Hi, we want to add a small folding camera drone to our range, for teenagers and grown-ups who've never flown one. It has to live in a backpack, come out and fly in the living room or a calm garden, and send live video to a phone. We sell under our own brand and have it made under contract, about 100,000 a year. It should sell for around $40, so it can't leave the factory at much over $18. The handset (2.4 GHz), phone app (WiFi) and firmware come from a partner. You do the aircraft.

Folded, it should fit a 210 x 100 x 80 mm pocket, and it should weigh under 200 g. I want ten minutes of hovering per charge, a battery that swaps without tools and charges from any USB-C lead in under four hours, and full thrust of at least twice the weight on a fresh battery. It has to hold its place indoors by itself and notice walls ahead, behind and on both sides. The camera should tilt in flight from level to straight down. Air temperature is 5 to 40 °C.

People will crash it. Plan for a hard landing at 14 times its own weight, shared by whatever it stands on, and a 10 N sideways shove on any motor when it's unfolded. The propellers will meet fingers and chair legs, so they should give way. The maker is an ordinary contract toy factory: moulding, painting, printing, electronics assembly and packing in house, with outside suppliers for machining, castings, pressings, springs, wire, motors, batteries and circuit boards.

# The design

**What has to be lifted, and for how long**

I start with mass, because everything else follows from it. My target is 155 g, but adding up the pieces gives about 177 g, so I work with 177 g, or 1.74 N. Each rotor then carries 0.43 N in a hover. A hard landing at 14 times the weight is 24 N, or 6 N on each of four feet.

Propeller size decides the flight time. With 120 mm propellers the ideal hover power is about 1.7 W per rotor, 7 W in all. Small motors and blades waste most of what they draw, so I allow 6.7 A at 3.7 V, about 25 W. A 1,300 mAh cell lasts 1.3 / 6.7 h = 11.6 minutes. Propellers of 76 mm would fold more easily, but ideal power rises as the diameter falls, here 1.6 times, and the same cell would last about 7 minutes. So it is 120 mm.

The motors are bought 1503 outrunners of 4,000 rpm/V, which give 2.4 mN m per ampere. A hover at 8,200 rpm (859 rad/s) takes at most 24.8 / 4 = 6.2 W each, so no more than 6.2 / 859 = 7.2 mN m against 9.5 mN m continuous. Full throttle takes about 4.5 A each, over the 4 A continuous rating but under the 6 A peak, so it is for short bursts.

One cell or two? Two in series would halve the current, but they need balancing and a charger that steps 5 V up. The cost aim settles it: one 903048 pouch cell, charged straight from USB. The price is 18 A at full throttle, which is 14 times the cell's capacity against a rating of 25, and stout battery contacts.

**Four long arms beside a short body**

The rotor axes stand 75.5 mm from the arm pivots. This puts them about 180 mm apart across and 168 mm fore and aft, and the front discs miss the shoulders by more than 4 mm.

Arms this long cannot fold at one height. The pivots are 86 mm apart along the body, so front and rear arms would collide unless each shrank to about 33 mm, and then the propellers would strike the body. I put the front arms 21 mm higher. The rear arms fold forward through 120°, then the front ones fold back above them through 115°. A rear motor with its propeller stands 20.1 mm above its pod's underside, and the blades' leading edges reach 20.6 mm. That leaves only about 0.4 mm under the folded front arm. More would make the aircraft taller or the front legs longer, but it's needed: a blade's 0.2 mm of play on its 6 mm eye lets it rise 0.2 x 45 / 6 = 1.5 mm near its tip, where it has only about 1.4 mm, and rub.

The front legs reach 35 mm below their pods and the rear feet 14 mm, so it stands level. Each front leg is turned 25° off its arm's line. Pointing straight out, it would run into the rear hinge lug when folded.

**Hinges that cost nothing extra**

A metal hinge pin with a spring would work, but that is four sets of bought parts. Instead, each arm has a moulded eye on a 5.3 mm hollow post of the lower shell. A shell screw passes up the post into a boss of the upper shell, and a collar round that boss holds the post at its top as well. This matters in the sideways shove. With 10 N at 75.5 mm and each open stop reaching 8.3 mm from the pivot, the stop takes 10 x 75.5 / 8.3 = 91 N and the post 81 N. At the rear the lug alone would end the stop at 7 mm, where it would take 108 N, so a small fairing carries it further out. A web ties the front stop to its post, and every arm's wall is thickened where the stop bears.

A sprung tongue on the arm's cover clicks a bump into dimples placed 6° past each stop, so the arm stays pressed against the wall without rattle. I choose each rotor's direction so that the motor's reaction also pushes its arm towards the open stop.

**Propellers that give way**

A one-piece propeller is cheaper but hits with its whole stiffness. Here each polypropylene blade swings 100° either way on a 2.6 mm pin, and spinning holds it out. A blade of about 0.5 g, centred 32 mm from the axis, pulls 0.0005 x 0.032 x 1,300² = 27 N at 12,400 rpm. Hub and clamp are polycarbonate, and two M1.6 screws release the set.

**Seeing walls, floor and picture**

For walls I could use four emitters and four receivers. One emitter under a lens with a hollow 90° cone sends its beam level all round, which saves three emitters. Four receivers sit behind side windows in a fixed turret, centred about 8 mm above the highest blade. For holding position, a bought WiFi video module in the belly carries a downward optical-flow camera.

The front camera sits in a small head with its 2 g servo inside, between two cheeks. Even 8 g held 5 mm off the axis needs only 0.4 mN m, and the servo gives 8 mN m continuously. The head turns 90° and stays about 5 mm above the ground. Its leads leave through the hollow right trunnion, so tilting only twists them.

**Battery and board in the middle**

The pack slides in from the tail under a moulded tunnel, which also carries the main board. Chamfered lower edges stop it going in upside down. A latch on top holds it, and pinching the projecting end frees it. Two 0.8 mm brass blades, 3 mm high, carry the current: 18 / 2.4 = 7.5 A/mm². A holder in the tunnel takes most of the plugging force off their solder joints. The cell has 0.8 mm to swell.

**Making 100,000 a year**

At this volume, moulds pay for nearly every plastic piece. The structure is ABS, mostly 1.0 to 1.35 mm thick, with about 1° of draft. Edges on which mould halves shut lean 3°, but the open arm stops stay nearly upright because they carry load. Clear and infrared-passing parts are polycarbonate. The two camera panes are flat, so they are die-cut from sheet. The rear foot cover is symmetrical and one mould serves both sides. The front covers need two because of the turned legs.

**Wires, assembly and service**

Each motor's plug passes end first through a slot in the pod. Its three 1 mm leads run inside the arm, past the eye in a narrow lane, and on to the board with a loop for folding. The main board's four signal sockets have 3, 4, 5 and 6 pins, so their leads can't be swapped with each other.

Camera, belly, nose lamps, tunnel and board go into the lower shell from their own sides. Then the arms drop onto their posts and are plugged in. The turret is screwed to the upper shell before the body closes with six screws from below. The power button snaps in from outside, and the propellers and the battery come last. The same six screws open it for repair.

**Check against the brief**

- Folded size: met, about 183 x 90 x 70 mm with blades along the arms, in a pocket of 210 x 100 x 80 mm.
- Mass: met, 177 g by the heavier figure, against 200 g.
- Ten minutes' hover: to be tested; 11.6 minutes to an empty cell leaves little reserve. Ten minutes take 6.7 / 6 = 1.12 Ah, or 86% of it, so a shortfall means a larger cell.
- Twice the weight in thrust: to be tested; 4 N / 1.74 N = 2.3 on a fresh cell, falling to an estimated 1.8 on a low one.
- Tool-free battery change: met, by pinching the latch. USB-C charging in under four hours: to be tested; 1.3 Ah at 0.5 A is 2.6 hours plus the taper. C-to-C leads also need a 5.1 kilohm resistor on each of the socket's CC pins, which the model doesn't show yet.
- Camera tilt: met, 0 to 90°.
- Holding position, noticing walls, live video: to be tested with the partner's firmware.
- Hard landing: to be tested; 6 N at a front leg bends the arm's root with about 0.5 N m, and the stress from that is still to be worked out.
- Sideways shove: to be tested at front and rear, and the weakest spot. I expect the front root to yield from about 11 N, hardly above the 10 N asked, and the rear root, which has the same section at its stop, to do the same. That is 11 x 75.5 / 8.3 = 100 N at the stop, against 91 N in the shove. That's too close, so both roots need a thicker wall at the stop, or a stop that reaches further out. The rear stop's 1.2 mm wall runs back about 9 mm, nearly in line with the push. With 91 N some 4 mm above its floor it sees about 91 x 4 / (1.2 x 9² / 6) = 22 MPa, and ABS yields near 40.
- Propellers giving way: to be tested.
- 5 to 40 °C: to be tested. After a full-throttle run in 40 °C air I estimate 80 °C at the motion sensor, which is rated to 85 °C. With so little in hand, the sensor has to sit further from the motor bridges, or the firmware has to cut full throttle short.
- 100,000 a year: not shown. Moulded, stamped and bought parts suit it, but moulding cycles and assembly time must be added up.
- Factory cost: not costed, so the $18 limit is open until the parts and labour are priced. The single cell, plastic hinges, single emitter and shared foot cover serve it.

design.py (build123d, millimetres) builds the pieces and their assembly, and ends with product, the parts list, where each made piece names the folder of its shop programs. Its other words: bodies: what moves as one, the first standing still; joins: how the copies of a body hold; joints: a tree, each at 0 in the pose drawn; stops: copies that meet at the end of a range; cables: drawn only; order: each copy with the way it comes from, and how far; show: about six seconds of the product at work; limbs: a latch, tab or flap that bends as part of its piece; yearly: how many are made in a year; spec: the ratings, loads, sizes and flows of such a product; drives: what moves each axis; tools: tool points with their payload; balances: it walks, flies, swims or balances. Part 1 of 3:

FILE: design.py
"""Foldable camera quadcopter. The nose points to -y, the aircraft's left side is +x."""
import functools
import math

from build123d import *

# ---- Mouldings and screws
WALL, SIDE_WALL, THIN_WALL, GLUE_PLAY = 1.2, 1.35, 1.0, 0.2
DRAFT, SHUT_OFF = math.tan(math.radians(1)), math.tan(math.radians(3))  # of walls, and of edges at which the mould's halves meet
CORNER_R, ROOT_FILLET = 0.6, 0.4  # inside, between walls and at the roots of ribs
PILOT_D, CLEAR_D, HEAD_ROOM_D, BOSS_D = 1.1, 1.6, 3.0, 3.4  # for 1.4 mm tapping screws
PILOT_DEPTH, SCREW_SEAT = 4.5, 1.2
DOWEL_D, DOWEL_H, DOWEL_PLAY = 1.6, 1.3, 0.12  # moulded pins that locate the screwed joints
M16_D, M16_CLEAR_D, M16_HEAD_ROOM_D = 1.6, 1.8, 3.9  # ISO 273 hole, DIN 974 counterbore

# ---- Arms: x along the beam from the pivot, z = 0 under the motor pod
FRONT_PIVOT, FRONT_ANGLE, FRONT_FOLD = (25.2, -45.2, 35), -31, 115
REAR_PIVOT, REAR_ANGLE, REAR_FOLD = (26.6, 41.2, 14), 34.5, -120
REAR_STOW = 6  # a stowed rear propeller stands this far off its arm
ARM_LENGTH = 75.5
ROOT_R, ROOT_Z, ROOT_TOP, COVER_T = 6.3, 4.2, 10.8, 1.3
ROOT_AT = (-0.3, 0)  # root and eye lie behind the pivot, which leaves the detent its room
POST_D, POST_H, EYE_BORE, EYE_D, END_PLAY = 5.3, 5.1, 5.45, 7.9, 0.08
POST_COLLAR, POST_FOOT = 1.1, 0.5  # the collar takes the upper shell's boss, so that the post is held at both ends
BEAM_HALF, BEAM_TAPER, RIDGE_Y, BEAM_EDGE = 5.3, 0.01, 1.2, 0.5
BEAM_ROWS = [(0, 10.8, 10.8, 10.8), (15.5, 10.8, 10.8, 10.8), (18.5, 11, 12.3, 11.9), (63, 11, 12.3, 11.9), (67.5, 7.4, 7.6, 7.4)]  # x, front edge, ridge, rear edge
FRONT_JOG, REAR_JOG = (13.5, 17.5), (16, 20.5)
POD_R, POD_H, MOTOR_SEAT_Z, POD_PLATE = 9.7, 8, 6.2, 1.3
COVER_SCREWS, COVER_BOSS_D, COVER_SEAT_Z = (27, 58), 4.8, 1.4
RAIL_FROM, RAIL_TO, RAIL_H = 32, 53, 1.2
CLICK_R, CLICK_ROOT, CLICK_TIP, CLICK_W, CLICK_T, CLICK_TIP_T = 4.5, 22, 3.7, 5.4, 2.4, 1.7  # detent tongue: 1% strain at full lift
BUMP_D, BUMP_TIP_D, BUMP_H, DIMPLE_PAST, CLICK_LIFT = 2.2, 0.7, 0.95, 6, 3.4  # holds about 0.05 N m
CHANNEL_HALF, CHANNEL_TOP = 3, 9  # way for tongue and leads through the thick neck and round the eye
EYE_WEB, EYE_WEB_Z = [(1, -3.5), (12, -3.5), (9, -0.8), (4.6, 0.9), (1, 0.9)], 7.4  # ties the eye to the neck beside the leads
ROOT_CHEEK = [(-0.6, 4), (4.4, 4), (4.4, 4.9), (3.3, 5.75), (1.5, 6.4), (-0.6, 6.1)]  # thickens the wall that the open stop loads
LEAD_CLIPS, LEAD_CLIP_Z, LEAD_CLIP_GAP = (36, 49), 5, 1.2
PLUG_SLOT = (6.2, 4.4, 6.6)  # lets the motor's plug through the pod: radius of its middle, length, width
SPIGOT_Z, SPIGOT_PLAY, POD_PAD, POD_SCREWS = -6, 0.12, 0.5, [(3.1, 5.4), (3.1, -5.4)]  # what ties leg and foot to the pod
LEG_TURN, LEG_EDGE, LEG_WALL, LEG_CORE_Z = -25, 0.7, 1.1, -25
LEG_ROWS = [(-FRONT_PIVOT[2], 8.7, 12.3, 2.7), (ROOT_Z, 7.2, 14, 4.3)]  # z, inner and outer radius, half width
LEG_ROOF = (7.8, 7.4, 9.9, 4.2)
FOOT_ROWS, FOOT_CORE_Z = [(-REAR_PIVOT[2], 0.6, 4.6, 2), (THIN_WALL, -1.2, 5.6, 3.3)], -11

# ---- 1503 outrunner: z = 0 on its mounting face
BELL_D, BELL_FROM, BELL_TOP, BELL_WALL, SPOKE_W, SPOKE_T, BELL_HUB_D = 18, 2.1, 9.8, 0.5, 2.6, 2.4, 5
BELL_GROOVES = (6.4, 7.4)
BASE_D, BASE_T, TUBE_D, TUBE_TOP = 16, 1.8, 5, 7
STATOR_D, STATOR_Z, STATOR_H, TEETH, MAGNETS = 15, 3.1, 3, 9, 12
SHAFT_D, BEARING_D, BEARING_H = 1.5, 4, 2  # 681X ball bearings
MOTOR_PCD, MOTOR_HOLES, PROP_HOLE_Y = 10, (0, 120, 240), 2.75
LEAD_D, LEAD_SLOT = 1.0, (6.6, 3.6, 4)  # radius of the slot's middle, length, width

# ---- Propellers: z = 0 on the bell
BLADE_PIVOT, BLADE_PIN_D, BLADE_HOLE_D, BLADE_EYE_R, BLADE_T, BLADE_FOLD = 6.5, 2.6, 2.8, 3, 1.5, 100
HUB_T, HUB_GAP, CLAMP_T, HUB_END_R, HUB_BLOCK_R = 1.2, 1.7, 1.2, 2.6, 2.7
HUB_PEG_X, HUB_PEG_D, PROP_SCREW_Z = 4.6, 1.3, 2.4  # two pegs bear on the bell's spokes
BLADE_ROWS = [(6.5, 2.7, -2.7, 0, 0, 1.5), (11, 4.6, -5.4, 15, 0.3, 1.3), (17, 6, -8.2, 15, 0.45, 1.2), (25, 6.2, -8.4, 14, 0.5, 1.1),
              (35, 5.2, -7.4, 12, 0.5, 1), (45, 3.6, -5.8, 10, 0.5, 0.95), (51, 1.8, -4.8, 9, 0.5, 0.9), (53.3, -0.6, -4.2, 8, 0.5, 0.9)]  # x, leading and trailing edge, pitch, rise, thickness
BLADE_EDGE = 0.75  # the thinnest edge that fills
PROP_TURNS = {"front left": 90, "front right": -60, "rear left": -60, "rear right": 55}  # from the arm's line

# ---- Body: half outlines (x, y), seen from above
BELLY_Z, CHIN_Z, REAR_SEAM, MID_SEAM, NOSE_SEAM = 10.5, 13.5, 25, 46, 50.4
SKIRT_Y, STEP_Y, BAY_Y, CHIN_Y, TAIL_Y = -64, -15, -16, -46, 57.5
HULL = [(20.6, CHIN_Y), (21.5, STEP_Y), (22.1, 20), (22.1, 26), (20, TAIL_Y)]
BILGE = 2.4
NOSE = [(0, -89), (8, -88.2), (14.5, -85.5), (20.3, -80.5), (24.5, -74.5), (28.2, -65)]
EAVE = [(28.3, -30), (21.4, -16.5), (19.5, -9)]
HOOD_TOP = [(0, -78), (5, -77.8), (10, -76.6), (14.5, -74), (18, -70), (21, -63.5), (21, -29), (17, -18), (15, -11)]
HOOD_EDGE, HOOD_RISE, EAVE_END_Z = 0.9, 4, 48.1
HOOD_CROWN, HOOD_FALL = [(-92, 54), (-78, 54.4), (-64, 54.8), (-45, 54.4), (-28, 53.7), (-6, 52.6)], 2.7  # y, z; fall over 30 mm
SKIRT = [(26.6, -66), (26.8, -40), (20.2, -30)]
SPINE = [(-67.3, 18.5, 17.5, 49, 11, 55, 0.4), (-49, 20.8, 20.4, 49.6, 14.9, 54.8, 0.8), (-30, 21.5, 21.1, 49.6, 15.2, 54.9, 0.9),
         (-12, 22.1, 21.7, 47.8, 15.3, 54.2, 0.9), (8, 22.1, 21.75, 45.2, 15.4, 52.6, 0.7), (26, 22.1, 21.8, 43, 15.5, 50.6, 0.3),
         (TAIL_Y, 20, 17, 46.7, 12.6, 50.6, 0.3)]  # y, half width at the seam, bevel's foot x and z, deck's edge x and z, crown
TAIL_LEAN = 0.35
SCOOP = [(-82, 11.6, 54.2), (SPINE[0][0], 10.8, 53)]  # y, half width, floor
GRILLE_RIBS, GRILLE_PITCH = 12, 1.75
LUG = [(17, 24), (30.6, 31), (31.8, 36), (31.8, 45), (28.2, 52.5), (23.5, 56.4), (17, 57.2)]
LUG_BOTTOM, LUG_TOP, LUG_EDGE = 15.8, 30, 1.3
LUG_BLEND, LUG_BLEND_R = [(24, 21.8), (56, 18.2)], 7  # y, and the x at which it runs out on the body's side
TRAY_Z, TRAY_BACK, TRAY_KNEE = 37.6, (27.6, -41), [(-88, 43.8), (-85, 43), (0, 41.4)]  # the knee's height back to each y
TRAY_FLOOR = [(0, -66), (6, -66), (11, -65.6), (15.5, -64.8), (19.3, -63.4), (21.6, -61), (21.6, -41)]
FAIRING = [(18, -66), (27.4, -65.6), (29.9, -53.8), (22, -48), (18, -48)]
STOP_WEB = [(22, -55), (29, -55), (30.2, -48.6), (24, -47)]  # ties the front stop to its post, under the arm
REAR_FAIRING = [(27.9, 47.4), (31.7, 49.9), (27, 52.9)]  # carries the rear stop out past the lug
FIN_ROWS = [(CHIN_Z, -49.5, 18.7), (TRAY_Z + 0.5, -55, 18.4)]  # z, front edge, inner face
FRONT_NOTCH_Y = -33.2
FRONT_STOP, REAR_STOP, FOLDED_STOP, STOP_BEVEL = 8.3, 8.3, 14.5, 35  # how far along its arm each stop ends, and the angle of the bevel there
LEDGE_Z, LEDGE_R = 35.5, 6.5  # bracket under a front root
LIP_Y = (5, 13)
NOSE_SCREW, NOSE_BOSS_Z = (21, -67), 47.2
LOUVRES, LOUVRE_W, LOUVRE_X = (15.5, 22), 2.6, (16.8, 20.3)
DISC, DISC_D, DISC_TOP, STUD, STUD_D = (8, 41.5), 9.4, 51.7, (5.2, 35), 3.6
DECK_RIBS, DECK_RIB_PITCH, DECK_RIB_Y = 5, 3, (27, 33)
BUTTON_D = 5.6
BUTTON_CAP_Z, BUTTON_GUIDE_Z, BUTTON_STEM = 50.3, 43, (1.4, 3)
BUTTON_LEG, BUTTON_BARB_X, BUTTON_BARB_H, BUTTON_LEG_BEND = (1.75, 1.4), 3.3, 1.7, 4  # inner face and width of the two snap legs
BUTTON_ROOT = 2.2  # width of legs and flanges under the cap
BUTTON_TRAVEL, BUTTON_PLAY = 0.25, 0.4  # the play keeps the shell from pressing the switch
BAND_ENDS, BAND_FRONT, BAND_IN = [(28, -75.8), (21.4, -71.7)], [(13, 44.9), (18, 43.1)], (0.15, 1.9)
BAND_Z = BAND_FRONT[1][1]
LAMP, LAMP_ANGLE, LAMP_BEZEL_D, LAMP_SHANK_D, LAMP_SINK = (20.9, -79.6, 46.75), 45, 6.6, 5.2, 0.5
BAY_OPENING, BAY_CENTRE_Y, BELLY_SCREW_X = (25, 24), -30.5, 15.5
VIDEO_SIZE, VIDEO_Z, VIDEO_SCREWS, VIDEO_SOCKET, FLOW_LENS_D = (22, 21, 1), 17, [(8.5, 8), (-8.5, -8)], (0, -8.3), 6
BELLY_DOWELS, COAX_SOCKET = [(15.5, BAY_CENTRE_Y + 7), (-15.5, BAY_CENTRE_Y - 7)], (8, -6.5, 1.25)
VENT_X, VENT_Y, VENT_SIZE = (5.8, 8.4, 11), BAY_CENTRE_Y, (1.3, 10)

# ---- Battery, tunnel and main board
FLOOR_Z, SLIDE_GAP = BELLY_Z + WALL, 0.2
PACK_HALF, PACK_Y, PACK_Z, PACK_TRAVEL = 16.5, (-5, 66), (FLOOR_Z + 0.1, 24.7), 66
PACK_KEY, MOUTH_LEAD, GRIP_Y = 2, 0.8, (59.2, 61.2, 63.2)  # the case's lower edges are chamfered, and the mouth refuses it upside down
CELL, CELL_Y, FOAM, CELL_TAB, CELL_TAB_X = (30, 48, 9), 39.4, (7, 44, 1), (4, 0.2), 5  # 903048 pouch cell, with 0.8 above it to swell
CELL_Z, BULKHEAD_Y = PACK_Z[0] + THIN_WALL + FOAM[2], (13.8, 15)
LATCH_W, LATCH_T, LATCH_Y, LATCH_GAP, LATCH_LIFT = 11, 2.2, (17, 33, 65.5), (0.6, 2.8), 3.7  # foot, root and tip; gap over the lid at root and tip
BARB_Y, BARB_LENGTH, BARB_CATCH, LINTEL_Z, LATCH_PEGS = 54, 5.5, 0.9, 29.3, (20.5, 29.5)
PACK_BOARD, PACK_BOARD_R, PACK_BOARD_Y, PACK_BOARD_Z = (30, 16, 1), 1, 4.4, 15
PACK_RIM_Z, PACK_SILL_Z = PACK_Z[1] - 1.1, PACK_BOARD_Z + PACK_BOARD[2] + 0.6  # the lid's weld face, and the sill of the notch for the contact blades
PACK_VENTS = [(x, 7.4, 1.2, 7) for x in (-2.4, 0, 2.4)]
THERMISTOR, THERMISTOR_Z, THERMISTOR_LANDS = (8, 0.5, 3), 20.9, [(-0.8, 6.9), (0.8, 6.9)]
SOCKET_BLOCK, USB_C = (13, 7, 6), (7, 8.94, 3.26)  # USB Type-C receptacle shell
CONTACT_X, CONTACT_T, CONTACT_W, CONTACT_Y, CONTACT_Z, CONTACT_TIP = 4, 0.8, 3, -9.5, 19, 1.5
CONTACT_SHANK, CONTACT_TOE_Z, HOLDER_HALF, HOLDER_Z, FUNNEL = 4.6, 14.8, 5.3, 12.2, 0.7
TUNNEL_Y, TUNNEL_SCREWS = (-21.5, 50), [(18.9, -2), (18.9, 20)]
BOARD_HALF, BOARD_Y, BOARD_Z, BOARD_T, BOARD_HOLE_D = 18, (-23, 45), 29.2, 1.0, 1.7
BOARD_SCREWS = [(14.8, -19), (-14.8, -19), (14.4, 41.5), (-14.4, 41.5)]
BOARD_REST = (16.7, 13.5)
MOTOR_SOCKET_X, MOTOR_SOCKET_Y, MOTOR_SOCKET = 14.8, (1.5, 25.5), (4.4, 8.6, 5.2)
BAROMETER, BAROMETER_FOAM = (9, sum(MOTOR_SOCKET_Y) / 2), (6, 6, 3)  # the pressure sensor and the foam over it
SIGNAL_SOCKETS = {"lamps": (8.5, -19.6), "turret": (0, -19.6), "tilt": (-8.5, -19.6), "video": (-11.5, -13)}
SIGNAL_PINS = {"lamps": 5, "turret": 4, "tilt": 3, "video": 6}  # no two alike, so that each lead fits only its own socket
SIGNAL_PITCH, SIGNAL_DEPTH, SIGNAL_H, SWITCH = 1, 2.9, 4.2, (4.2, 3.2, 1.6)  # JST SH, upright
ANTENNA_PAD, MOTOR_PITCH, PLUG_GRIP = (-9.5, 43), 2.5, 0.04
ANTENNA, ANTENNA_Y = (24, 5, 0.2), -59.5

# ---- Avoidance turret: about its own axis, z as in the product
TURRET_Y = -36
TURRET = [(7.8, -15), (11.7, -11), (11.7, 11), (7.8, 15)]
TURRET_EAR = [(13, -5.6), (14.7, -3.8), (14.7, 3.8), (13, 5.6)]
TURRET_Z, TURRET_EDGE_Z, TURRET_TOP, EAR_Z, TURRET_WALL = 59.6, 67.5, 68.4, (60.4, 67.3), 1.8
NECK_HALF, NECK_R, NECK_Z = 9.6, 3.5, 56
TURRET_RING_R, TURRET_SCREW_Y, TURRET_BOARD_T, TURRET_CABLE_HOLE = 8.2, 5.6, 0.8, (7.4, 4.2)
CHIMNEY, TURRET_DOWELS = (5.2, 3.4), [(6.6, 2), (-6.6, 2)]
BEACON_H = 2.65
WINDOW_D, WINDOW_T, WINDOW_DOME, WINDOW_SINK, APERTURE_D, WINDOW_Z = 4.7, 1.05, 0.45, 0.85, 3.6, 63.8

# ---- Camera: about the tilt axis; head outlines are (x, up), z forward
TILT_Y, TILT_Z, TILT_RANGE = -73, 21, 90
HEAD_FRONT = [(0, 11.3, 10.8, 13, -13, 3), (6, 10.6, 9.5, 12.4, -12.6, 2.9), (10.3, 8.9, 7.2, 11, -11.2, 2.7)]  # z, half width above and below, top, bottom, corner
HEAD_BACK = [HEAD_FRONT[0], (-6, 11, 10.5, 12.2, -12.2, 3), (-10.5, 10, 9.6, 9.6, -9.6, 3)]
HEAD_SCREW, HEAD_DOWELS = (6.2, 6.2), [((0, 11), (-1.4, 1.4, 9.6, 14)), ((-8.1, -7.6), (-12, -6, -9, -6.2))]  # each dowel with its pad
WINDOW_PANE_T = 0.8
FACE_INSET, FACE_RIM, FACE_RIM_H, PANE_H, LENS_Y, LENS_RING_D = 0.25, 1.15, 1.4, 0.6, (5.2, -5), 7
TRUNNION_D, TRUNNION_FROM, TRUNNION_BORE, TRUNNION_PLAY = 6, 9.8, 3.6, 0.25
CHEEK_R, CHEEK_X, CHEEK_EDGE = 8.7, (11.6, 19.2), 1.2
DIMPLE_ROWS, DIMPLE_W, DIMPLE_DEPTH = (6.9, 4.8, 2.5), 3, 0.7  # hollow in the cheek: heights of its top, shoulders and tip
CHEEK_TAIL = [(14.5, -4), (14.5, 6.2)]  # (back, up)
LINK, LINK_X = [(11, -3.3), (20, -3.3), (20, 5.5), (11, 5.5)], 16.8
STRINGERS = [(9, 21, -3, -1.3), (9, 25.4, 3.7, 5.2)]  # carry a side knock on the cheek into the bridge
BRIDGE, BRIDGE_X = [(17.2, -6.5), (26, -6.5), (26, TRAY_Z - TILT_Z), (17.2, TRAY_Z - TILT_Z)], 17
YOKE_SCREW_X, YOKE_MID, YOKE_TIE, YOKE_CABLE_HOLE = 13.6, 21.6, (22.9, -3.4), (8, 4.5)
YOKE_PEG_X, YOKE_DOWELS = 8.6, [((24, 8), (22.6, 25.4, 6.6, 9.4)), ((19.2, -4.4), (17.9, 21, -5.8, -3))]  # each dowel with its pad
SERVO, SERVO_X, SERVO_DROP, SPLINE_D, SPLINE_FLAT, SPLINE_TO = (14, 13.6, 6.2), 8.6, 3.5, 3.2, 1.1, 14.5
SPLINE_GRIP = 0.04
CAMERA, CAMERA_Z, CAMERA_LENS_D, CAMERA_BRIDGE_T = (8, 8, 2.6), 4.8, 5.4, 0.7

TOP, BOTTOM = (Align.CENTER, Align.CENTER, Align.MAX), (Align.CENTER, Align.CENTER, Align.MIN)
SIDES, OUTSIDE, INSIDE = (1, -1), 1, -1


# ---------------------------------------------------------------- drawing aids
def polar(r, angle, at=(0, 0)):
    return at[0] + r * math.cos(math.radians(angle)), at[1] + r * math.sin(math.radians(angle))


def both(half):
    """A whole outline from its +x half."""
    return [*half, *[(-x, y) for x, y in reversed(half) if x]]


def flipped(points, side):
    return [(side * x, y) for x, y in points[::side]]


def rect(x0, x1, y0, y1):
    return [(x0, y0), (x1, y0), (x1, y1), (x0, y1)]


def centred(x, y, w, h):
    return rect(x - w / 2, x + w / 2, y - h / 2, y + h / 2)


def inset(points, d):
    """An anticlockwise outline moved inward by d."""
    moved = []
    for a, b, c in zip([points[-1], *points], points, [*points[1:], points[0]]):
        u, v = (Vector(b) - Vector(a)).normalized(), (Vector(c) - Vector(b)).normalized()
        k = d / (1 + u.dot(v))
        moved.append((b[0] - k * (u.Y + v.Y), b[1] + k * (u.X + v.X)))
    return moved


def ring(points, z, r=0):
    wire = Wire.make_polygon([(x, y, z) for x, y in points])
    return Face(wire).fillet_2d(r, Face(wire).vertices()).outer_wire() if r else wire


def tower(points, *levels, r=0):
    """An outline carried through levels (z, inset); r rounds its corners."""
    return Solid.make_loft([ring(inset(points, d), z, r and max(r - d, 0.3)) for z, d in levels], ruled=True)


def prism(points, z0, z1, r=0):
    return Solid.extrude(Face(ring(points, z0, r)), (0, 0, z1 - z0))


def rib(points, root, tip, r=0):
    """A drafted rib or pocket with this outline at its tip."""
    return tower(points, (root, -abs(tip - root) * DRAFT / 1.5), (tip, 0), r=r)


def opening(points, root, tip, upright=()):
    """A notch with this outline at its tip. Its sides lean, so that the mould's halves can shut on them; those numbered in upright keep a rib's draft."""
    out, mouth = [abs(tip - root) * (DRAFT / 1.5 if k in upright else SHUT_OFF) for k in range(len(points))], []
    for k, (a, b, c) in enumerate(zip([points[-1], *points], points, [*points[1:], points[0]])):
        u, v = (Vector(b) - Vector(a)).normalized(), (Vector(c) - Vector(b)).normalized()
        corner = Vector(b) + (u * out[k] - v * out[k - 1]) / u.cross(v).Z
        mouth.append((corner.X, corner.Y))
    return Solid.make_loft([ring(mouth, root), ring(points, tip)], ruled=True)


def cone(at, z0, z1, d0, d1):
    plane = Plane((at[0], at[1], z0), z_dir=(0, 0, z1 - z0))
    return Solid.make_cylinder(d0 / 2, abs(z1 - z0), plane) if d0 == d1 else Solid.make_cone(d0 / 2, d1 / 2, abs(z1 - z0), plane)


def pin(at, z0, z1, d):
    return cone(at, z0, z1, d, d)


def peg(at, root, tip, d):
    """A drafted boss or bore, d across at its tip."""
    return cone(at, root, tip, d + 1.5 * abs(tip - root) * DRAFT, d)


def pilot(at, mouth, way, depth=PILOT_DEPTH):
    """A tapping screw's pilot hole with its lead-in."""
    return [pin(at, mouth, mouth + way * depth, PILOT_D), cone(at, mouth, mouth + way * 0.3, PILOT_D + 0.4, PILOT_D)]


def dowel(at, face, way, height=DOWEL_H):
    """A locating pin with its lead-in."""
    end = face + way * height
    return [pin(at, face, end - way * 0.3, DOWEL_D), cone(at, end - way * 0.3, end, DOWEL_D, DOWEL_D - 0.5)]


def dowel_hole(at, mouth, way, depth=DOWEL_H + 0.3):
    return pin(at, mouth, mouth + way * depth, DOWEL_D + DOWEL_PLAY)


def across(profile, half=90):
    """A profile of (y, z) points drawn out along x."""
    return Solid.extrude(Face(Wire.make_polygon([(-half, y, z) for y, z in profile])), (2 * half, 0, 0))


def along(profile, y0=-90, y1=90):
    """A profile of (x, z) points drawn out along y."""
    return Solid.extrude(Face(Wire.make_polygon([(x, y0, z) for x, z in profile])), (0, y1 - y0, 0))


def cut(*tools):
    add(list(tools), mode=Mode.SUBTRACT)


def creases(part, way):
    """The edges at which a part's faces meet at 20 degrees or more: INSIDE corners or OUTSIDE ones."""
    sides = {}
    for face in part.faces():
        for edge in face.edges():
            sides.setdefault(edge, []).append(face)
    normals = {edge: [face.normal_at(edge @ 0.5) for face in faces] for edge, faces in sides.items() if len(faces) == 2}
    return ShapeList(edge for edge, (a, b) in normals.items() if way * a.cross(b).dot(edge % 0.5) > math.sin(math.radians(20)))


def eased(room, chosen, r=CORNER_R):
    """A shell's room with the chosen edges rounded, so that its walls meet in a radius."""
    room = room.solid()
    return room.fillet(r, [edge for edge in creases(room, OUTSIDE) if chosen(edge)]) if r else room


def on_arm(pivot, angle, s, t):
    """The point s along and t across a left arm that stands at this angle."""
    return polar(t, angle + 90, polar(s, angle, pivot))


# ---------------------------------------------------------------- skin of the body
def under_seam():
    return across([(-130, -30), (110, -30), (110, REAR_SEAM), (STEP_Y + 0.7, REAR_SEAM), (STEP_Y - 0.7, MID_SEAM),
                   (SKIRT_Y + 0.4, MID_SEAM), (SKIRT_Y, NOSE_SEAM), (-130, NOSE_SEAM)])


def eave_z(y):
    return NOSE_SEAM + (EAVE_END_Z - NOSE_SEAM) * max(y - SKIRT_Y, 0) / (STEP_Y - 1 - SKIRT_Y)


def under_eave():
    return across([(-130, -30), (110, -30), (110, REAR_SEAM), (STEP_Y + 0.7, REAR_SEAM), (STEP_Y - 0.7, MID_SEAM),
                   (STEP_Y - 1, EAVE_END_Z), (SKIRT_Y, NOSE_SEAM), (-130, NOSE_SEAM)])


def nose_ring(half, d, height):
    """The round nose and the straight sides behind it, moved in by d; height is z, or z as a function of y."""
    whole = both(half)
    points = [(x, y, height(y0) if callable(height) else height) for (x, y), (_, y0) in zip(inset(whole, d), whole)]
    n = len(NOSE)
    curve, back = points[1 - n:] + points[:n], points[n - 1:len(points) - n + 2]
    return Wire([Edge.make_spline([Vector(p) for p in curve], parameters=list(range(len(curve)))),
                 *[Edge.make_line(a, b) for a, b in zip(back, back[1:])]])


def hood_roof(d):
    def section(y, z):
        a, b = Vector(30, y, z - d - HOOD_FALL), Vector(-30, y, z - d - HOOD_FALL)
        return Wire([Edge.make_three_point_arc(a, (0, y, z - d), b), *Wire.make_polygon([b, (-30, y, 40), (30, y, 40), a], close=False).edges()])
    return Solid.make_loft([section(*row) for row in HOOD_CROWN])


def scoop(d):
    (y0, w0, z0), (y1, w1, z1) = SCOOP
    rows = [(y0, w0, z0), (y1 + d, w1, z1)]
    return Solid.make_loft([Wire.make_polygon([(w + d / 2, y, z - d), (w + 5 + d / 2, y, z + 3.4 - d), (-w - 5 - d / 2, y, z + 3.4 - d), (-w - d / 2, y, z - d)]) for y, w, z in rows], ruled=True)


@functools.cache
def hood(d=0):
    """Nose and shoulders, or the same d further in."""
    plan = Solid.make_loft([nose_ring(NOSE + EAVE, -0.2, 41), nose_ring(NOSE + EAVE, 0, lambda y: eave_z(y) + HOOD_EDGE - 1.1 * d),
                            nose_ring(HOOD_TOP, 0, lambda y: eave_z(y) + HOOD_EDGE + HOOD_RISE - 1.1 * d), nose_ring(HOOD_TOP, 1, 60)], ruled=True)
    return (plan & hood_roof(d)) - scoop(d)


def spine_section(row, d, shift=0, lean=0):
    y, w, xb, zb, xd, zd, crown = row
    at = lambda x, z: Vector(x, y + shift - lean * (z - REAR_SEAM), z)
    half = [(xd - 0.35 * d, zd - d), (xb - d, zb - 0.45 * d), (w - d + (w - xb) / (zb - REAR_SEAM), REAR_SEAM - 1 - d)]
    sides = [at(x, z) for x, z in half] + [at(-x, z) for x, z in reversed(half)]
    return Wire([Edge.make_three_point_arc(sides[-1], at(0, zd + crown - d), sides[0]), *[Edge.make_line(a, b) for a, b in zip(sides, sides[1:])]])


@functools.cache
def spine(d=0):
    """The raised deck with its bevels, sides and tail, or the same d further in."""
    middle = [spine_section(row, d) for row in SPINE[1:-1]]
    fore = Solid.make_loft([spine_section(SPINE[0], d, d), middle[0]], ruled=True)
    tail = Solid.make_loft([middle[-1], spine_section(SPINE[-1], d, -1.06 * d, TAIL_LEAN)], ruled=True)
    return Solid.make_loft(middle).fuse(fore, tail)


def upper_lug(side, d=0):
    plan = [(14, LUG[0][1]), *LUG[1:-1], (14, TAIL_Y - 3)] if d else LUG
    return tower(flipped(plan, side), (REAR_SEAM - 2, d - 2 * DRAFT), (LUG_TOP - LUG_EDGE - 0.45 * d, d + 0.1), (LUG_TOP - d, 0.45 * d + LUG_EDGE), r=3)


def lug_blend(side, d=0):
    """The lug's top sweeps up into the side of the body."""
    def section(y, x):
        r, top = LUG_BLEND_R, LUG_TOP - 0.15 - d
        at = lambda u, z: Vector(side * u, y, z)
        a, b = at(x - 0.3 - d + r, top), at(x - 0.3 - d, top + r)
        sweep = Edge.make_three_point_arc(a, at(x - 0.3 - d + 0.33 * r, top + 0.33 * r), b)
        return Wire([sweep, *Wire.make_polygon([b, at(15, top + r), at(15, top - 1), at(x - 0.3 - d + r, top - 1), a], close=False).edges()])
    plan = tower(flipped([(2, LUG[0][1] - 7.5), *LUG[1:-1], (2, LUG[-2][1] - 1)], side), (LUG_TOP - 1.2 - d, LUG_EDGE + 0.15 + d), (LUG_TOP + LUG_BLEND_R + 1, LUG_EDGE + 3.4 + d))
    return Solid.make_loft([section(*row) for row in LUG_BLEND], ruled=True) & plan


@functools.cache
def upper_room(d, r=CORNER_R):
    """The room d inside the upper shell's skin, with corners of radius r."""
    fore = Solid.make_loft([nose_ring(NOSE[:-1] + SKIRT, d - 0.15, 42), nose_ring(NOSE[:-1] + SKIRT, d + 0.15, 59)], ruled=True)
    nose = eased(hood(d) & fore, lambda edge: (edge @ 0.5).Y < SCOOP[0][0] and (edge @ 0.5).Z > MID_SEAM, r)
    return nose.fuse(eased(spine(d), lambda edge: (edge @ 0.5).Z > REAR_SEAM, r), *[part(side, d) for side in SIDES for part in (upper_lug, lug_blend)])


def hull(d=0, front=CHIN_Y):
    (x0, y0), (x1, y1) = HULL[:2]
    lean = lambda z: d + (REAR_SEAM - z) * DRAFT
    return tower(both([(x0 + (x1 - x0) * (front - y0) / (y1 - y0), front), *HULL[1:]]), (BELLY_Z + d, lean(BELLY_Z) + BILGE - 0.7 * d), (CHIN_Z + 0.35 * d, lean(CHIN_Z)), (NOSE_SEAM + 2, lean(NOSE_SEAM + 2)))


def tray(d=0):
    plan = NOSE + [TRAY_BACK]
    floor = TRAY_Z + (FRONT_PIVOT[2] + ROOT_Z - 0.05 - TRAY_Z) * d / WALL
    knee = lambda y: next(z for back, z in TRAY_KNEE if y <= back) + 0.7 * d
    return Solid.make_loft([nose_ring(TRAY_FLOOR, 0.1 * d, floor), nose_ring(plan, 0.8 + d, knee), nose_ring(plan, 0.35 + d, NOSE_SEAM + 1 + d)], ruled=True)


def lower_lug(side, d=0):
    floor = LUG_BOTTOM + (REAR_PIVOT[2] + ROOT_Z - 0.05 - LUG_BOTTOM) * d / WALL
    levels = [(floor, d + 0.15)] if d else [(floor, 1), (floor + 1, 0.15)]
    return tower(flipped(LUG, side), *levels, (REAR_SEAM + 2, d - 2 * DRAFT), r=3)


@functools.cache
def lower_room(d, r=CORNER_R):
    """The room d inside the lower shell's skin, with corners of radius r."""
    sides = d * SIDE_WALL / WALL
    bay_floor = prism(rect(-30, 30, -60, BAY_Y + sides), 0, CHIN_Z + sides)
    hold = eased(Pos(0, 0, d - sides) * hull(sides) - bay_floor, lambda edge: (edge @ 0.5).Z < MID_SEAM, r)
    nose = eased(tray(d), lambda edge: min((edge @ 0).Z, (edge @ 1).Z) > TRAY_KNEE[-1][1] and (edge @ 0.5).Z < MID_SEAM and (edge @ 0.5).Y < CHIN_Y, r)
    return hold.fuse(nose, *[eased(lower_lug(side, d), lambda edge: (edge @ 0.5).Z < REAR_SEAM - 5, r) for side in SIDES])


def beam_half(x):
    return BEAM_HALF - BEAM_TAPER * x


def arm_notches(side):
    """The room in which a front and a rear root swing. Its walls are the stops at both ends of each fold."""
    edge = lambda pivot, angle, s, way, gap=0.03: on_arm(pivot, angle, s, way * (beam_half(s) + gap))
    front_end, rear_end, shut = edge(FRONT_PIVOT, FRONT_ANGLE, FRONT_STOP, -1), edge(REAR_PIVOT, REAR_ANGLE, REAR_STOP, 1), REAR_ANGLE + REAR_FOLD
    fore = [edge(FRONT_PIVOT, FRONT_ANGLE, 0, -1), front_end, polar(10, FRONT_ANGLE - STOP_BEVEL, front_end), (40, FRONT_NOTCH_Y),
            (17, FRONT_NOTCH_Y), (17, -63), (25.2, -63), (25.6, -54), (22.4, -52)]
    aft = [rear_end, edge(REAR_PIVOT, REAR_ANGLE, 0, 1), *[edge(REAR_PIVOT, shut, s, -1, -0.03) for s in (0, FOLDED_STOP)], (40, 22), polar(10, REAR_ANGLE + STOP_BEVEL, rear_end)]
    tools = []
    for outline, upright, (x, y, z) in ((fore, (0, 4, 5, 6, 7, 8), FRONT_PIVOT), (aft, (0, 1), REAR_PIVOT)):  # the open stops bear the loads, and stay upright
        floor = z + ROOT_Z - 0.05
        notch = opening(outline, floor + 14, floor, upright)
        tools += [notch if side > 0 else notch.mirror(Plane.YZ), peg((side * x, y), floor + 14, floor, 2 * (ROOT_R - ROOT_AT[0]) + 0.6)]
    return tools


def dimples(side):
    """Each lies a little past its stop: the bump stays 0.55 up its flank, more than the hinge's play, and presses the arm against the stop"""
    return [cone(flipped([polar(CLICK_R, a, (x, y))], side)[0], z + ROOT_Z, z + ROOT_Z - BUMP_H, BUMP_D, BUMP_TIP_D)
            for (x, y, z), angle, fold in ((FRONT_PIVOT, FRONT_ANGLE, FRONT_FOLD), (REAR_PIVOT, REAR_ANGLE, REAR_FOLD))
            for a in (angle - math.copysign(DIMPLE_PAST, fold), angle + fold + math.copysign(DIMPLE_PAST, fold))]


def band_zone(gap=0):
    """The notch in the nose that the band fills."""
    (x0, z0), (x1, z1) = BAND_FRONT
    front = along([(-35, 60), (-35, z1), (-x1 + gap, z1), (-x0 + gap, z0), (x0 - gap, z0), (x1 - gap, z1), (35, z1), (35, 60)], -100, -60)
    return front & opening(inset(both([(30, -95), *BAND_ENDS]), -gap), 59, BAND_Z - 1)


def battery_mouth():
    """Its lower corners are filled, to the pack's chamfers."""
    half, key, side = PACK_HALF + SLIDE_GAP, PACK_KEY + SLIDE_GAP, 14
    return along(both([(half - key, FLOOR_Z), (half, FLOOR_Z + key), (half + side * SHUT_OFF, FLOOR_Z + key + side)]), 30, 80)


def latch_notch():
    """The way of the battery's latch through the tail wall, and the lead-in beside it."""
    half, lip = LATCH_W / 2 + 0.4, TAIL_Y - 0.2 - MOUTH_LEAD
    lead_in = across([(lip - 1, REAR_SEAM - 1), (80, REAR_SEAM - 1), (80, REAR_SEAM + MOUTH_LEAD), (lip + MOUTH_LEAD, REAR_SEAM + MOUTH_LEAD)])
    return [opening(rect(-half, half, 50, 62), REAR_SEAM - 1, LINTEL_Z), lead_in & opening(rect(-PACK_HALF - 0.4, PACK_HALF + 0.4, 50, 61), REAR_SEAM - 2, REAR_SEAM + 1)]


def lamp_plane(side):
    x, y = polar(1, LAMP_ANGLE - 90)
    return Plane((side * LAMP[0], LAMP[1], LAMP[2]), x_dir=(0, 0, 1), z_dir=(side * x, y, 0))


def neck(*levels):
    return tower(centred(0, 0, 2 * NECK_HALF, 2 * NECK_HALF), *levels, r=NECK_R)


def bevel_z(x, y):
    """Height of the side bevel between the rows of the deck on either side of the louvres."""
    a, b = SPINE[4], SPINE[5]
    _, _, xb, zb, xd, zd, _ = [u + (v - u) * (y - a[0]) / (b[0] - a[0]) for u, v in zip(a, b)]
    return zd + (zb - zd) * (x - xd) / (xb - xd)


# ---------------------------------------------------------------- body
def make_upper_shell():
    deck_z = SPINE[-1][5]
    with BuildPart() as shell:
        add(hood() - under_eave() - prism(rect(-40, 40, STEP_Y - 2, 0), 20, EAVE_END_Z - 0.5))
        add(rib(both(SKIRT), NOSE_SEAM + 0.6, MID_SEAM - 1) & hood(0.3))  # wall under the shoulders
        add(spine())
        add([upper_lug(side) for side in SIDES])
        add([lug_blend(side) for side in SIDES])
        add(Pos(0, TURRET_Y) * neck((NECK_Z - 1.6, -0.5), (NECK_Z, -0.3)))  # turret pad
        for side in SIDES:  # louvre frames
            rows = [(x, y) for y in (LOUVRES[0] - 3, LOUVRES[1] + 3) for x in (LOUVRE_X[0] - 0.8, LOUVRE_X[1] + 1)]
            faces = [Wire.make_polygon([(side * xa, y, bevel_z(xa, y) - 0.6), (side * xb, y, bevel_z(xb, y) - 0.6), (side * xb, y, bevel_z(xb, y) + 0.7), (side * xa, y, bevel_z(xa, y) + 0.7)])
                     for (xa, y), (xb, _) in (rows[:2], rows[2:])]
            add(Solid.make_loft(faces, ruled=True))
        cut(upper_room(WALL))
        cut(under_seam())
        # ribbed step ahead of the deck
        add([prism(centred((k - (GRILLE_RIBS - 1) / 2) * GRILLE_PITCH, SPINE[0][0], 0.9, 0.9), SCOOP[1][2] - 0.3, SPINE[0][5] - 0.2) for k in range(GRILLE_RIBS)])
        # rear deck: ribs, two studs, two discs with four lugs each, and the bar between them
        add([tower(rect(x - 0.8, x + 0.8, *DECK_RIB_Y), (deck_z - 0.2, 0), (deck_z + 0.8, 0.35)) for x in ((k - (DECK_RIBS - 1) / 2) * DECK_RIB_PITCH for k in range(DECK_RIBS))])
        add(tower(rect(-4.5, 4.5, DISC[1] - 2.5, DISC[1] + 4.5), (deck_z - 0.2, 0), (deck_z + 0.7, 0.4)))
        for side in SIDES:
            disc, stud = (side * DISC[0], DISC[1]), (side * STUD[0], STUD[1])
            add([cone(disc, deck_z - 0.4, DISC_TOP, DISC_D + 0.4, DISC_D - 0.6), cone(stud, deck_z - 0.2, DISC_TOP - 0.1, STUD_D + 0.3, STUD_D - 0.3)])
            add([cone(polar(DISC_D / 2 - 0.8, a, disc), deck_z, DISC_TOP + 0.4, 1.5, 1.2) for a in (45, 135, 225, 315)])
            cut(cone(stud, DISC_TOP, DISC_TOP - 0.7, STUD_D - 1.4, STUD_D - 2))
            cut(*[prism(flipped(rect(*LOUVRE_X, y - LOUVRE_W / 2, y + LOUVRE_W / 2), side), 42, 54) for y in LOUVRES])
        cut(pin((-DISC[0], DISC[1]), DISC_TOP - 0.5, DISC_TOP, BUTTON_D + 0.4))
        add(cone((-DISC[0], DISC[1]), DISC_TOP - 0.5, DISC_TOP, BUTTON_D - 0.4, BUTTON_D - 0.8))
        add(peg(DISC, deck_z - 0.6, BUTTON_GUIDE_Z, BUTTON_D + 2.5))  # guide of the power button
        cut(peg(DISC, DISC_TOP + 1, BUTTON_GUIDE_Z, BUTTON_D + 0.35))
        add(rib(rect(-LATCH_W / 2, LATCH_W / 2, BARB_Y + 0.1, BARB_Y + 1.6), LINTEL_Z + 3, LINTEL_Z) & spine(0.3))  # upright face for the battery's barb
        cut(*latch_notch())
        # screw bosses, with thrust ribs over the arm roots
        for side in SIDES:
            for (x, y, z), roof, within in ((FRONT_PIVOT, NECK_Z, hood(0.4)), (REAR_PIVOT, LUG_TOP, upper_lug(side, 0.3))):
                at, foot, tip = (side * x, y), z + ROOT_Z + POST_H, z + ROOT_TOP + END_PLAY
                add([peg(at, roof, foot, BOSS_D) & within, rib(centred(*at, 1.3, 2 * ROOT_R - 1.6), roof, tip) & within, rib(centred(side * (x - 1.1), y, 7.6, 2), roof, tip) & within])
                cut(*pilot(at, foot, 1))
            at = (side * NOSE_SCREW[0], NOSE_SCREW[1])
            add(peg(at, NOSE_SEAM + 2.2, NOSE_BOSS_Z, BOSS_D))
            cut(*pilot(at, NOSE_BOSS_Z, 1))
            at = (0, TURRET_Y + side * TURRET_SCREW_Y)
            add(peg(at, NECK_Z - 0.6, NECK_Z - 2, BOSS_D + 0.6))
            cut(pin(at, NECK_Z - 3, NECK_Z, CLEAR_D))
        cut(*[dowel_hole((x, TURRET_Y + y), NECK_Z, -1, 3) for x, y in TURRET_DOWELS])
        cut(prism(centred(0, TURRET_Y, *TURRET_CABLE_HOLE), NECK_Z - 3, NECK_Z, 1))
    return shell.part


def make_lower_shell():
    with BuildPart() as shell:
        (z0, y0, x0), (z1, y1, x1) = FIN_ROWS  # the hull's sides run on past the chin as two fins
        add(hull(front=y1 - 1) - prism(rect(-30, 30, -60, BAY_Y), 0, CHIN_Z))
        cut(across([(y0, z0), (y1, z1), (y1, 60), (-70, 60), (-70, z0)]), prism(rect(-30, 30, -60, CHIN_Y), z1, 60))
        cut(Solid.make_loft([ring(rect(-x, x, -60, CHIN_Y - 0.4 - (z - REAR_SEAM) * DRAFT), z) for z, _, x in FIN_ROWS], ruled=True))
        add(tray() - prism(rect(-40, 40, CHIN_Y + 0.5, 0), 0, 60))
        for side in SIDES:
            x, y, z = FRONT_PIVOT
            add(lower_lug(side))
            add(tower(flipped(REAR_FAIRING, side), (LUG_BOTTOM + 1.2, 0.2), (REAR_SEAM + 2, 0)))
            add(tower(flipped(FAIRING, side), (TRAY_Z, 2), (z + ROOT_Z, 0.12), (MID_SEAM, 0)))
            add(tower(flipped(STOP_WEB, side), (TRAY_Z - 0.05, 0.7), (z + ROOT_Z - 0.02, 0)))
            add([cone((side * x, y), LEDGE_Z, z + ROOT_Z - 1, 2 * LEDGE_R - 5, 2 * LEDGE_R), pin((side * x, y), z + ROOT_Z - 1, z + ROOT_Z, 2 * LEDGE_R)])
            add(across([(y - 4, LEDGE_Z), (y + 4, LEDGE_Z), (y + 6, z + ROOT_Z - 1), (y + 6, z + ROOT_Z), (y - 6, z + ROOT_Z), (y - 6, z + ROOT_Z - 1)]) & prism(flipped(rect(20, x, -60, 0), side), 0, 60))
        cut(lower_room(WALL))
        add(under_seam(), mode=Mode.INTERSECT)
        cut(band_zone(0.1), battery_mouth())
        for side in SIDES:
            for tool in arm_notches(side):
                cut(tool)
            cut(*dimples(side))
            # pivot posts, hollow for the shell screws
            for (x, y, z), under in ((FRONT_PIVOT, LEDGE_Z), (REAR_PIVOT, LUG_BOTTOM)):
                at, floor, seat = (side * x, y), z + ROOT_Z - 0.05, z + ROOT_Z + POST_H
                top = seat + POST_COLLAR
                add([cone(at, floor, floor + POST_FOOT, POST_D + 0.1 + 2 * POST_FOOT, POST_D + 0.1), cone(at, floor + POST_FOOT, top - 0.3, POST_D + 0.1, POST_D), cone(at, top - 0.3, top, POST_D, POST_D - 0.5)])
                cut(peg(at, under, seat - SCREW_SEAT, HEAD_ROOM_D), pin(at, under, seat, CLEAR_D), cone(at, seat, top, BOSS_D + 0.08, BOSS_D + 0.3))
            at = (side * NOSE_SCREW[0], NOSE_SCREW[1])
            add(peg(at, TRAY_Z, NOSE_BOSS_Z, POST_D) & tray(0.3))
            cut(peg(at, TRAY_Z - 1, NOSE_BOSS_Z - SCREW_SEAT, HEAD_ROOM_D), pin(at, TRAY_Z, NOSE_BOSS_Z, CLEAR_D))
            # bosses for the battery tunnel and the belly cover, holes for the camera yoke
            for x, y in TUNNEL_SCREWS:
                add([peg((side * x, y), FLOOR_Z - 0.3, REAR_SEAM, BOSS_D) & hull(0.3), rib(centred(side * (x + 1.6), y, 2.4, 2.4), FLOOR_Z - 0.3, REAR_SEAM) & hull(0.3)])
                cut(*pilot((side * x, y), REAR_SEAM, -1))
            at = (side * BELLY_SCREW_X, BAY_CENTRE_Y)
            add(peg(at, CHIN_Z + 0.5, CHIN_Z + PILOT_DEPTH + 1, BOSS_D))
            cut(*pilot(at, CHIN_Z, 1))
            cut(pin((side * YOKE_SCREW_X, TILT_Y + YOKE_MID), TRAY_Z - 1, TRAY_Z + 3, CLEAR_D))
            add(dowel((side * YOKE_PEG_X, TILT_Y + YOKE_MID), TRAY_Z, -1, WALL))
            # ribs whose tips locate the upper shell and the battery tunnel
            for y in LIP_Y:
                add([rib(flipped(rect(19, x, y - 0.55, y + 0.55), side), FLOOR_Z - 0.3, top) & hull(0.3) for x, top in ((20.7, REAR_SEAM + 1.5), (22, REAR_SEAM))])
        cut(prism(centred(0, TILT_Y + YOKE_MID, *YOKE_CABLE_HOLE), TRAY_Z - 1, TRAY_Z + 3, 1))
        cut(prism(centred(0, BAY_CENTRE_Y, *BAY_OPENING), CHIN_Z - 1, CHIN_Z + 2, 1.5))
        cut(*[dowel_hole(at, CHIN_Z, 1) for at in BELLY_DOWELS])
        add(tower(centred(0, CONTACT_Y, 1.2, CONTACT_SHANK), (FLOOR_Z - 0.3, 0), (HOLDER_Z + 1.5, 0.04), (HOLDER_Z + 2, 0.3)))  # steadies the foot of the contacts' holder
    return shell.part


def lamp_seat(side):
    return [lamp_plane(side) * prism(centred(0, 0, 9, LAMP_BEZEL_D + GLUE_PLAY), -LAMP_SINK, 3), lamp_plane(side) * pin((0, 0), -3, 0, LAMP_SHANK_D + GLUE_PLAY)]


def make_nose_band():
    plan, (outer, inner) = NOSE + [TRAY_BACK], BAND_IN
    with BuildPart() as band:
        add(Solid.make_loft([nose_ring(plan, outer + 0.15, BAND_Z - 1), nose_ring(plan, outer, NOSE_SEAM)], ruled=True))
        cut(Solid.make_loft([nose_ring(plan, inner - 0.1, BAND_Z - 2), nose_ring(plan, inner + 0.1, NOSE_SEAM + 1)], ruled=True))
        add(band_zone(), mode=Mode.INTERSECT)
        for side in SIDES:  # ears round the nose screws' bosses
            x, y = NOSE_SCREW
            add([pin((side * x, y), NOSE_SEAM - WALL, NOSE_SEAM, BOSS_D + 2.4), prism(flipped([(21.6, -76.6), (23.4, -74.6), (x + 1.6, y), (x - 2, y - 0.5)], side), NOSE_SEAM - WALL, NOSE_SEAM)])
            cut(pin((side * x, y), NOSE_SEAM - 2, NOSE_SEAM, BOSS_D + 0.3), *lamp_seat(side))
    return band.part


def make_lamp_lens():
    with BuildPart() as lens:
        with BuildSketch(Plane.XZ):
            with BuildLine():
                Polyline((0.3, 1.6), (0, 1.6), (0, 0.25), (0.9, 0.25), (1.56, -0.8), (1.58, -3.8), (LAMP_SHANK_D / 2 - 0.02, -3.8), (LAMP_SHANK_D / 2, -LAMP_SINK),
                         (LAMP_BEZEL_D / 2, -LAMP_SINK), (LAMP_BEZEL_D / 2, 0.6), (2.6, 0.6))
                RadiusArc((2.6, 0.6), (0.3, 1.6), -4.2)
            make_face()
        revolve(axis=Axis.Z)
    return lens.part


def belly_pan(d=0):
    x0, x1 = HULL[0][0] - 0.3, HULL[1][0] - 0.1
    plan = both([(x0, FIN_ROWS[0][1]), (x1, BAY_Y + 4)])
    return tower(plan, (BELLY_Z + d, BILGE + 0.5 * d), (CHIN_Z, 1.3 * d)) & prism(rect(-30, 30, -60, BAY_Y - 0.15 - d), 0, REAR_SEAM)


def make_belly_cover():
    with BuildPart() as cover:
        add(belly_pan())
        cut(belly_pan(WALL) - prism(rect(-30, 30, -60, CHIN_Y + 0.5), 0, 20))
        for side in SIDES:
            at = (side * BELLY_SCREW_X, BAY_CENTRE_Y)
            add(peg(at, BELLY_Z + 0.5, CHIN_Z, COVER_BOSS_D))
            cut(pin(at, BELLY_Z, CHIN_Z - SCREW_SEAT, HEAD_ROOM_D), pin(at, BELLY_Z, CHIN_Z, CLEAR_D))
            cut(*[prism(centred(side * x, VENT_Y, *VENT_SIZE), BELLY_Z - 1, CHIN_Z, 0.5) for x in VENT_X])
        for x, y in VIDEO_SCREWS:
            add(peg((x, BAY_CENTRE_Y + y), BELLY_Z + 0.5, VIDEO_Z, BOSS_D))
            cut(*pilot((x, BAY_CENTRE_Y + y), VIDEO_Z, -1, 4.7))
        for at in BELLY_DOWELS:
            add([peg(at, BELLY_Z + 0.5, CHIN_Z, DOWEL_D + 0.5), *dowel(at, CHIN_Z, 1)])
        cut(pin((0, BAY_CENTRE_Y), BELLY_Z, CHIN_Z, FLOW_LENS_D + 0.4))
        add(prism(centred(0, FIN_ROWS[0][1] + 1, 4, 2), CHIN_Z - 1, CHIN_Z))  # land for the gate, on the free front lip
    return cover.part


def button_slits():
    """What is cored out under the cap, to leave the stem's web with its two flanges and two tapered legs."""
    inner, web, root = BUTTON_LEG[0], BUTTON_STEM[0] / 2, BUTTON_ROOT / 2
    half = [(inner, root), (4, root), (4, 4), (root, 4), (root, 2.3), (web, 1.5)]
    slit = opening([*half, *[(x, -y) for x, y in reversed(half)]], BUTTON_GUIDE_Z - 2.3, BUTTON_CAP_Z, (4, 5, 6, 11))
    return [slit, slit.mirror(Plane.YZ)]

def make_power_button():
    """It snaps in from outside once the body is closed."""
    stem_end, catch, (inner, width) = BOARD_Z + BOARD_T + SWITCH[2] + 0.9, BUTTON_GUIDE_Z - BUTTON_PLAY, BUTTON_LEG
    with BuildPart() as button:
        add([cone((0, 0), catch, DISC_TOP - 0.3, BUTTON_D + 0.1, BUTTON_D - 0.1), cone((0, 0), DISC_TOP - 0.3, DISC_TOP, BUTTON_D - 0.1, BUTTON_D - 0.8)])
        # barbs and stem
        barb = [(inner, catch), (BUTTON_BARB_X, catch), (BUTTON_BARB_X, catch - 0.4), (inner + 0.95, catch - BUTTON_BARB_H), (inner, catch - BUTTON_BARB_H)]
        add([along(flipped(barb, side), -width / 2, width / 2) for side in SIDES])
        cut(*button_slits())
        add(tower(centred(0, 0, *BUTTON_STEM), (catch, 0.02), (stem_end, 0.12)))
    return button.part


def holder_ways():
    """The pocket for the shanks of both contact blades, and a tapered slot for each tongue."""
    top, aft = REAR_SEAM + WALL, CONTACT_Y + CONTACT_SHANK / 2
    slots = [opening(centred(side * CONTACT_X, aft + 0.5, CONTACT_T + 0.24, 3), top, CONTACT_Z - CONTACT_W / 2 - 0.4) for side in SIDES]
    return [rib(centred(0, CONTACT_Y, 2 * HOLDER_HALF, CONTACT_SHANK + 0.16), top, HOLDER_Z), *slots]


def make_battery_tunnel():
    inner, roof = PACK_HALF + SLIDE_GAP, REAR_SEAM + WALL
    with BuildPart() as tunnel:
        add(prism(rect(-inner - 1.7, inner + 1.7, *TUNNEL_Y), REAR_SEAM, roof, 1))
        # the holder takes the plugging force off the blades' solder, both ways
        add(rib(centred(0, CONTACT_Y, 2 * (HOLDER_HALF + WALL), CONTACT_SHANK + 0.16 + 2 * WALL), REAR_SEAM, HOLDER_Z))
        for side in SIDES:
            for y0, y1 in ((1, 17), (23, TUNNEL_Y[1] - 1.5)):  # guides
                add(rib(flipped(rect(inner + 0.05, inner + 1.05, y0, y1), side), REAR_SEAM, CHIN_Z + 5))
            add(rib(flipped(rect(HOLDER_HALF + 0.7, 15.5, PACK_Y[0] - 1.5, PACK_Y[0] - 0.1), side), REAR_SEAM, CHIN_Z + 5))  # end stops
        fillet(creases(tunnel.part, INSIDE).filter_by_position(Axis.Z, REAR_SEAM - 0.1, roof), ROOT_FILLET)
        for side in SIDES:
            for x, y in TUNNEL_SCREWS:
                add(prism(centred(side * (x - 1), y, 4.8, 4.4), REAR_SEAM, roof, 1))
                cut(pin((side * x, y), REAR_SEAM, roof, CLEAR_D))
            add(prism(flipped(rect(inner, 20.4, LIP_Y[0] - 2.2, LIP_Y[1] + 2.2), side), REAR_SEAM, roof, 0.6))  # a comb for the lower shell's ribs
            cut(*[tower(flipped(rect(18.9, 22, y - 0.65, y + 0.65), side), (REAR_SEAM, -0.3), (REAR_SEAM + 0.4, 0), (roof, 0)) for y in LIP_Y])
            add(peg((side * BOARD_REST[0], BOARD_REST[1]), roof, BOARD_Z, 2.2))  # props the board while the plugs are pushed in
        for at in BOARD_SCREWS:
            add(peg(at, roof, BOARD_Z, BOSS_D))
            cut(pin(at, REAR_SEAM, BOARD_Z, PILOT_D), cone(at, BOARD_Z, BOARD_Z - 0.3, PILOT_D + 0.4, PILOT_D))
        cut(*holder_ways(), prism(rect(-HOLDER_HALF, HOLDER_HALF, PACK_Y[0] - 0.4, CONTACT_TIP + 1), REAR_SEAM, roof))
        cut(prism(rect(-13, 13, 5, LATCH_Y[0] - 4), REAR_SEAM, roof, 2), prism(rect(-11, 11, -30, CONTACT_Y - 7), REAR_SEAM, roof, 2))  # cooling windows
        cut(*[prism(flipped(rect(9.5, 15, y0, y1), side), REAR_SEAM, roof, 1.5) for side in SIDES for y0, y1 in ((-15, -8), (-3, 2.5), (18, 36))])
        cut(prism(rect(-LATCH_W / 2 - 1, LATCH_W / 2 + 1, LATCH_Y[0] - 1, 60), REAR_SEAM, roof, 1))  # way for the latch
    return tunnel.part


# ---------------------------------------------------------------- battery
def pack_box(d=0, r=1.6):
    knee = PACK_Z[0] + PACK_KEY + 0.4 * d
    return tower(rect(-PACK_HALF, PACK_HALF, *PACK_Y), (PACK_Z[0] + d, PACK_KEY + 0.12 + 0.4 * d), (knee, d + 0.12), (PACK_RIM_Z, d), r=r)


def pack_notches():
    """The ways to the blade socket and to the charging socket."""
    rim, shelf = PACK_RIM_Z, PACK_BOARD_Z + PACK_BOARD[2]
    return [opening(centred(0, PACK_Y[0] - 8, SOCKET_BLOCK[0] - 1.6, 21), rim + 1, PACK_SILL_Z), opening(centred(PACK_HALF, PACK_BOARD_Y, 5, USB_C[1] + 0.2), rim + 1, shelf - 0.1)]


def make_battery_case():
    floor, rim, (front, back) = PACK_Z[0], PACK_RIM_Z, BULKHEAD_Y
    with BuildPart() as case:
        add(pack_box())
        cut(pack_box(THIN_WALL, r=0))
        # a bulkhead keeps the cell off the board; the tabs pass over its middle
        way = CELL_TAB_X + CELL_TAB[0] / 2 + 0.6
        add(rib(rect(-20, 20, front + 0.1, back - 0.1), floor, rim) & pack_box(THIN_WALL / 2))
        fillet(creases(case.part, INSIDE), CORNER_R)
        cut(rib(rect(-way, way, front - 1, back + 1), rim, CELL_Z + CELL[2] / 2 - 0.4), *pack_notches())
        add(prism(centred(0, PACK_Y[0] + 0.25, 4, 0.5), PACK_SILL_Z - 1, PACK_SILL_Z))  # land for the gate
        # shelves of the battery board, clear of its hot parts, and two stops that back it against the plugging force
        edge = PACK_BOARD_Y + PACK_BOARD[1] / 2
        shelves = [centred(11.8, PACK_BOARD_Y, 1, 5), rect(-0.5, 0.5, PACK_Y[0] + 0.8, PACK_Y[0] + 3.4), rect(-5.5, -4.5, edge - 1.8, front + 0.5)]
        add([rib(shelf, floor + 0.5, PACK_BOARD_Z) & pack_box(THIN_WALL / 2) for shelf in shelves])
        add([rib(rect(side * 10 - 0.5, side * 10 + 0.5, edge + 0.12, front + 0.5), floor + 0.5, PACK_BOARD_Z + PACK_BOARD[2]) for side in SIDES])
        cut(*[prism(centred(*vent), floor - 1, floor + 2, 0.5) for vent in PACK_VENTS])  # the charger's heat leaves here
        add([tower(centred(0, y, 20, 1.3), (floor, 0), (floor - 0.6, 0.3)) for y in GRIP_Y])  # grip for the finger under the latch's pad
    return case.part


def make_battery_lid():
    rim, top = PACK_RIM_Z, PACK_Z[1]
    with BuildPart() as lid:
        add(tower(rect(-PACK_HALF, PACK_HALF, *PACK_Y), (rim, 0), (top - 0.4, 0.02), (top, 0.4), r=1.6))
        for y in (PACK_Y[0] + 1.6, PACK_Y[1] - 1.6):  # lips that locate it for the weld
            add([rib(flipped(centred(11.4, y, 7.9, 1), side), rim, rim - 1.2) for side in SIDES])
        add(opening(centred(PACK_HALF - 0.6, PACK_BOARD_Y, THIN_WALL, USB_C[1] + 0.3), rim, PACK_BOARD_Z + PACK_BOARD[2] + USB_C[2] + 0.15, (1, 3)))  # closes the notch over the charging socket
        cut(*[prism(centred(*vent), rim - 1, top + 1, 0.5) for vent in PACK_VENTS])  # the charging lamp shows through the middle one
        cut(*[dowel_hole((0, y), top, -1) for y in LATCH_PEGS])
    return lid.part


def latch_under(y):
    """Height of the tongue's underside."""
    _, root, tip = LATCH_Y
    return PACK_Z[1] + LATCH_GAP[0] + (LATCH_GAP[1] - LATCH_GAP[0]) * (y - root) / (tip - root)


def latch_sole():
    foot, root, tip = LATCH_Y
    return [(foot, PACK_Z[1]), (root - 0.6, PACK_Z[1]), (root, latch_under(root)), (tip, latch_under(tip))]


def make_battery_latch():
    """Pinching the pack's end presses the pad, frees the barb at 4 N and gives the grip to pull. The lid is its stop."""
    (foot, root, tip), top, ramp = LATCH_Y, lambda y: latch_under(y) + LATCH_T, BARB_Y - BARB_LENGTH
    with BuildPart() as latch:
        add(across([*latch_sole(), (tip, top(tip)), (BARB_Y, top(BARB_Y)), (BARB_Y, LINTEL_Z + BARB_CATCH), (BARB_Y - 1, LINTEL_Z + BARB_CATCH), (ramp, top(ramp)),
                    (root - 4, top(root - 4)), (foot, PACK_Z[1] + THIN_WALL)], LATCH_W))
        add(tower(rect(-LATCH_W / 2, LATCH_W / 2, foot - 0.05, tip + 0.05), (PACK_Z[1], 0.05), (LINTEL_Z + 2, 0.2)), mode=Mode.INTERSECT)
        add([tower(centred(0, y + 1, LATCH_W - 1.4, 1.4), (top(y) - 0.2, 0), (top(y) + 0.7, 0.35)) for y in GRIP_Y])
        for y in LATCH_PEGS:
            add(dowel((0, y), PACK_Z[1], -1, THIN_WALL - 0.1))
    return latch.part
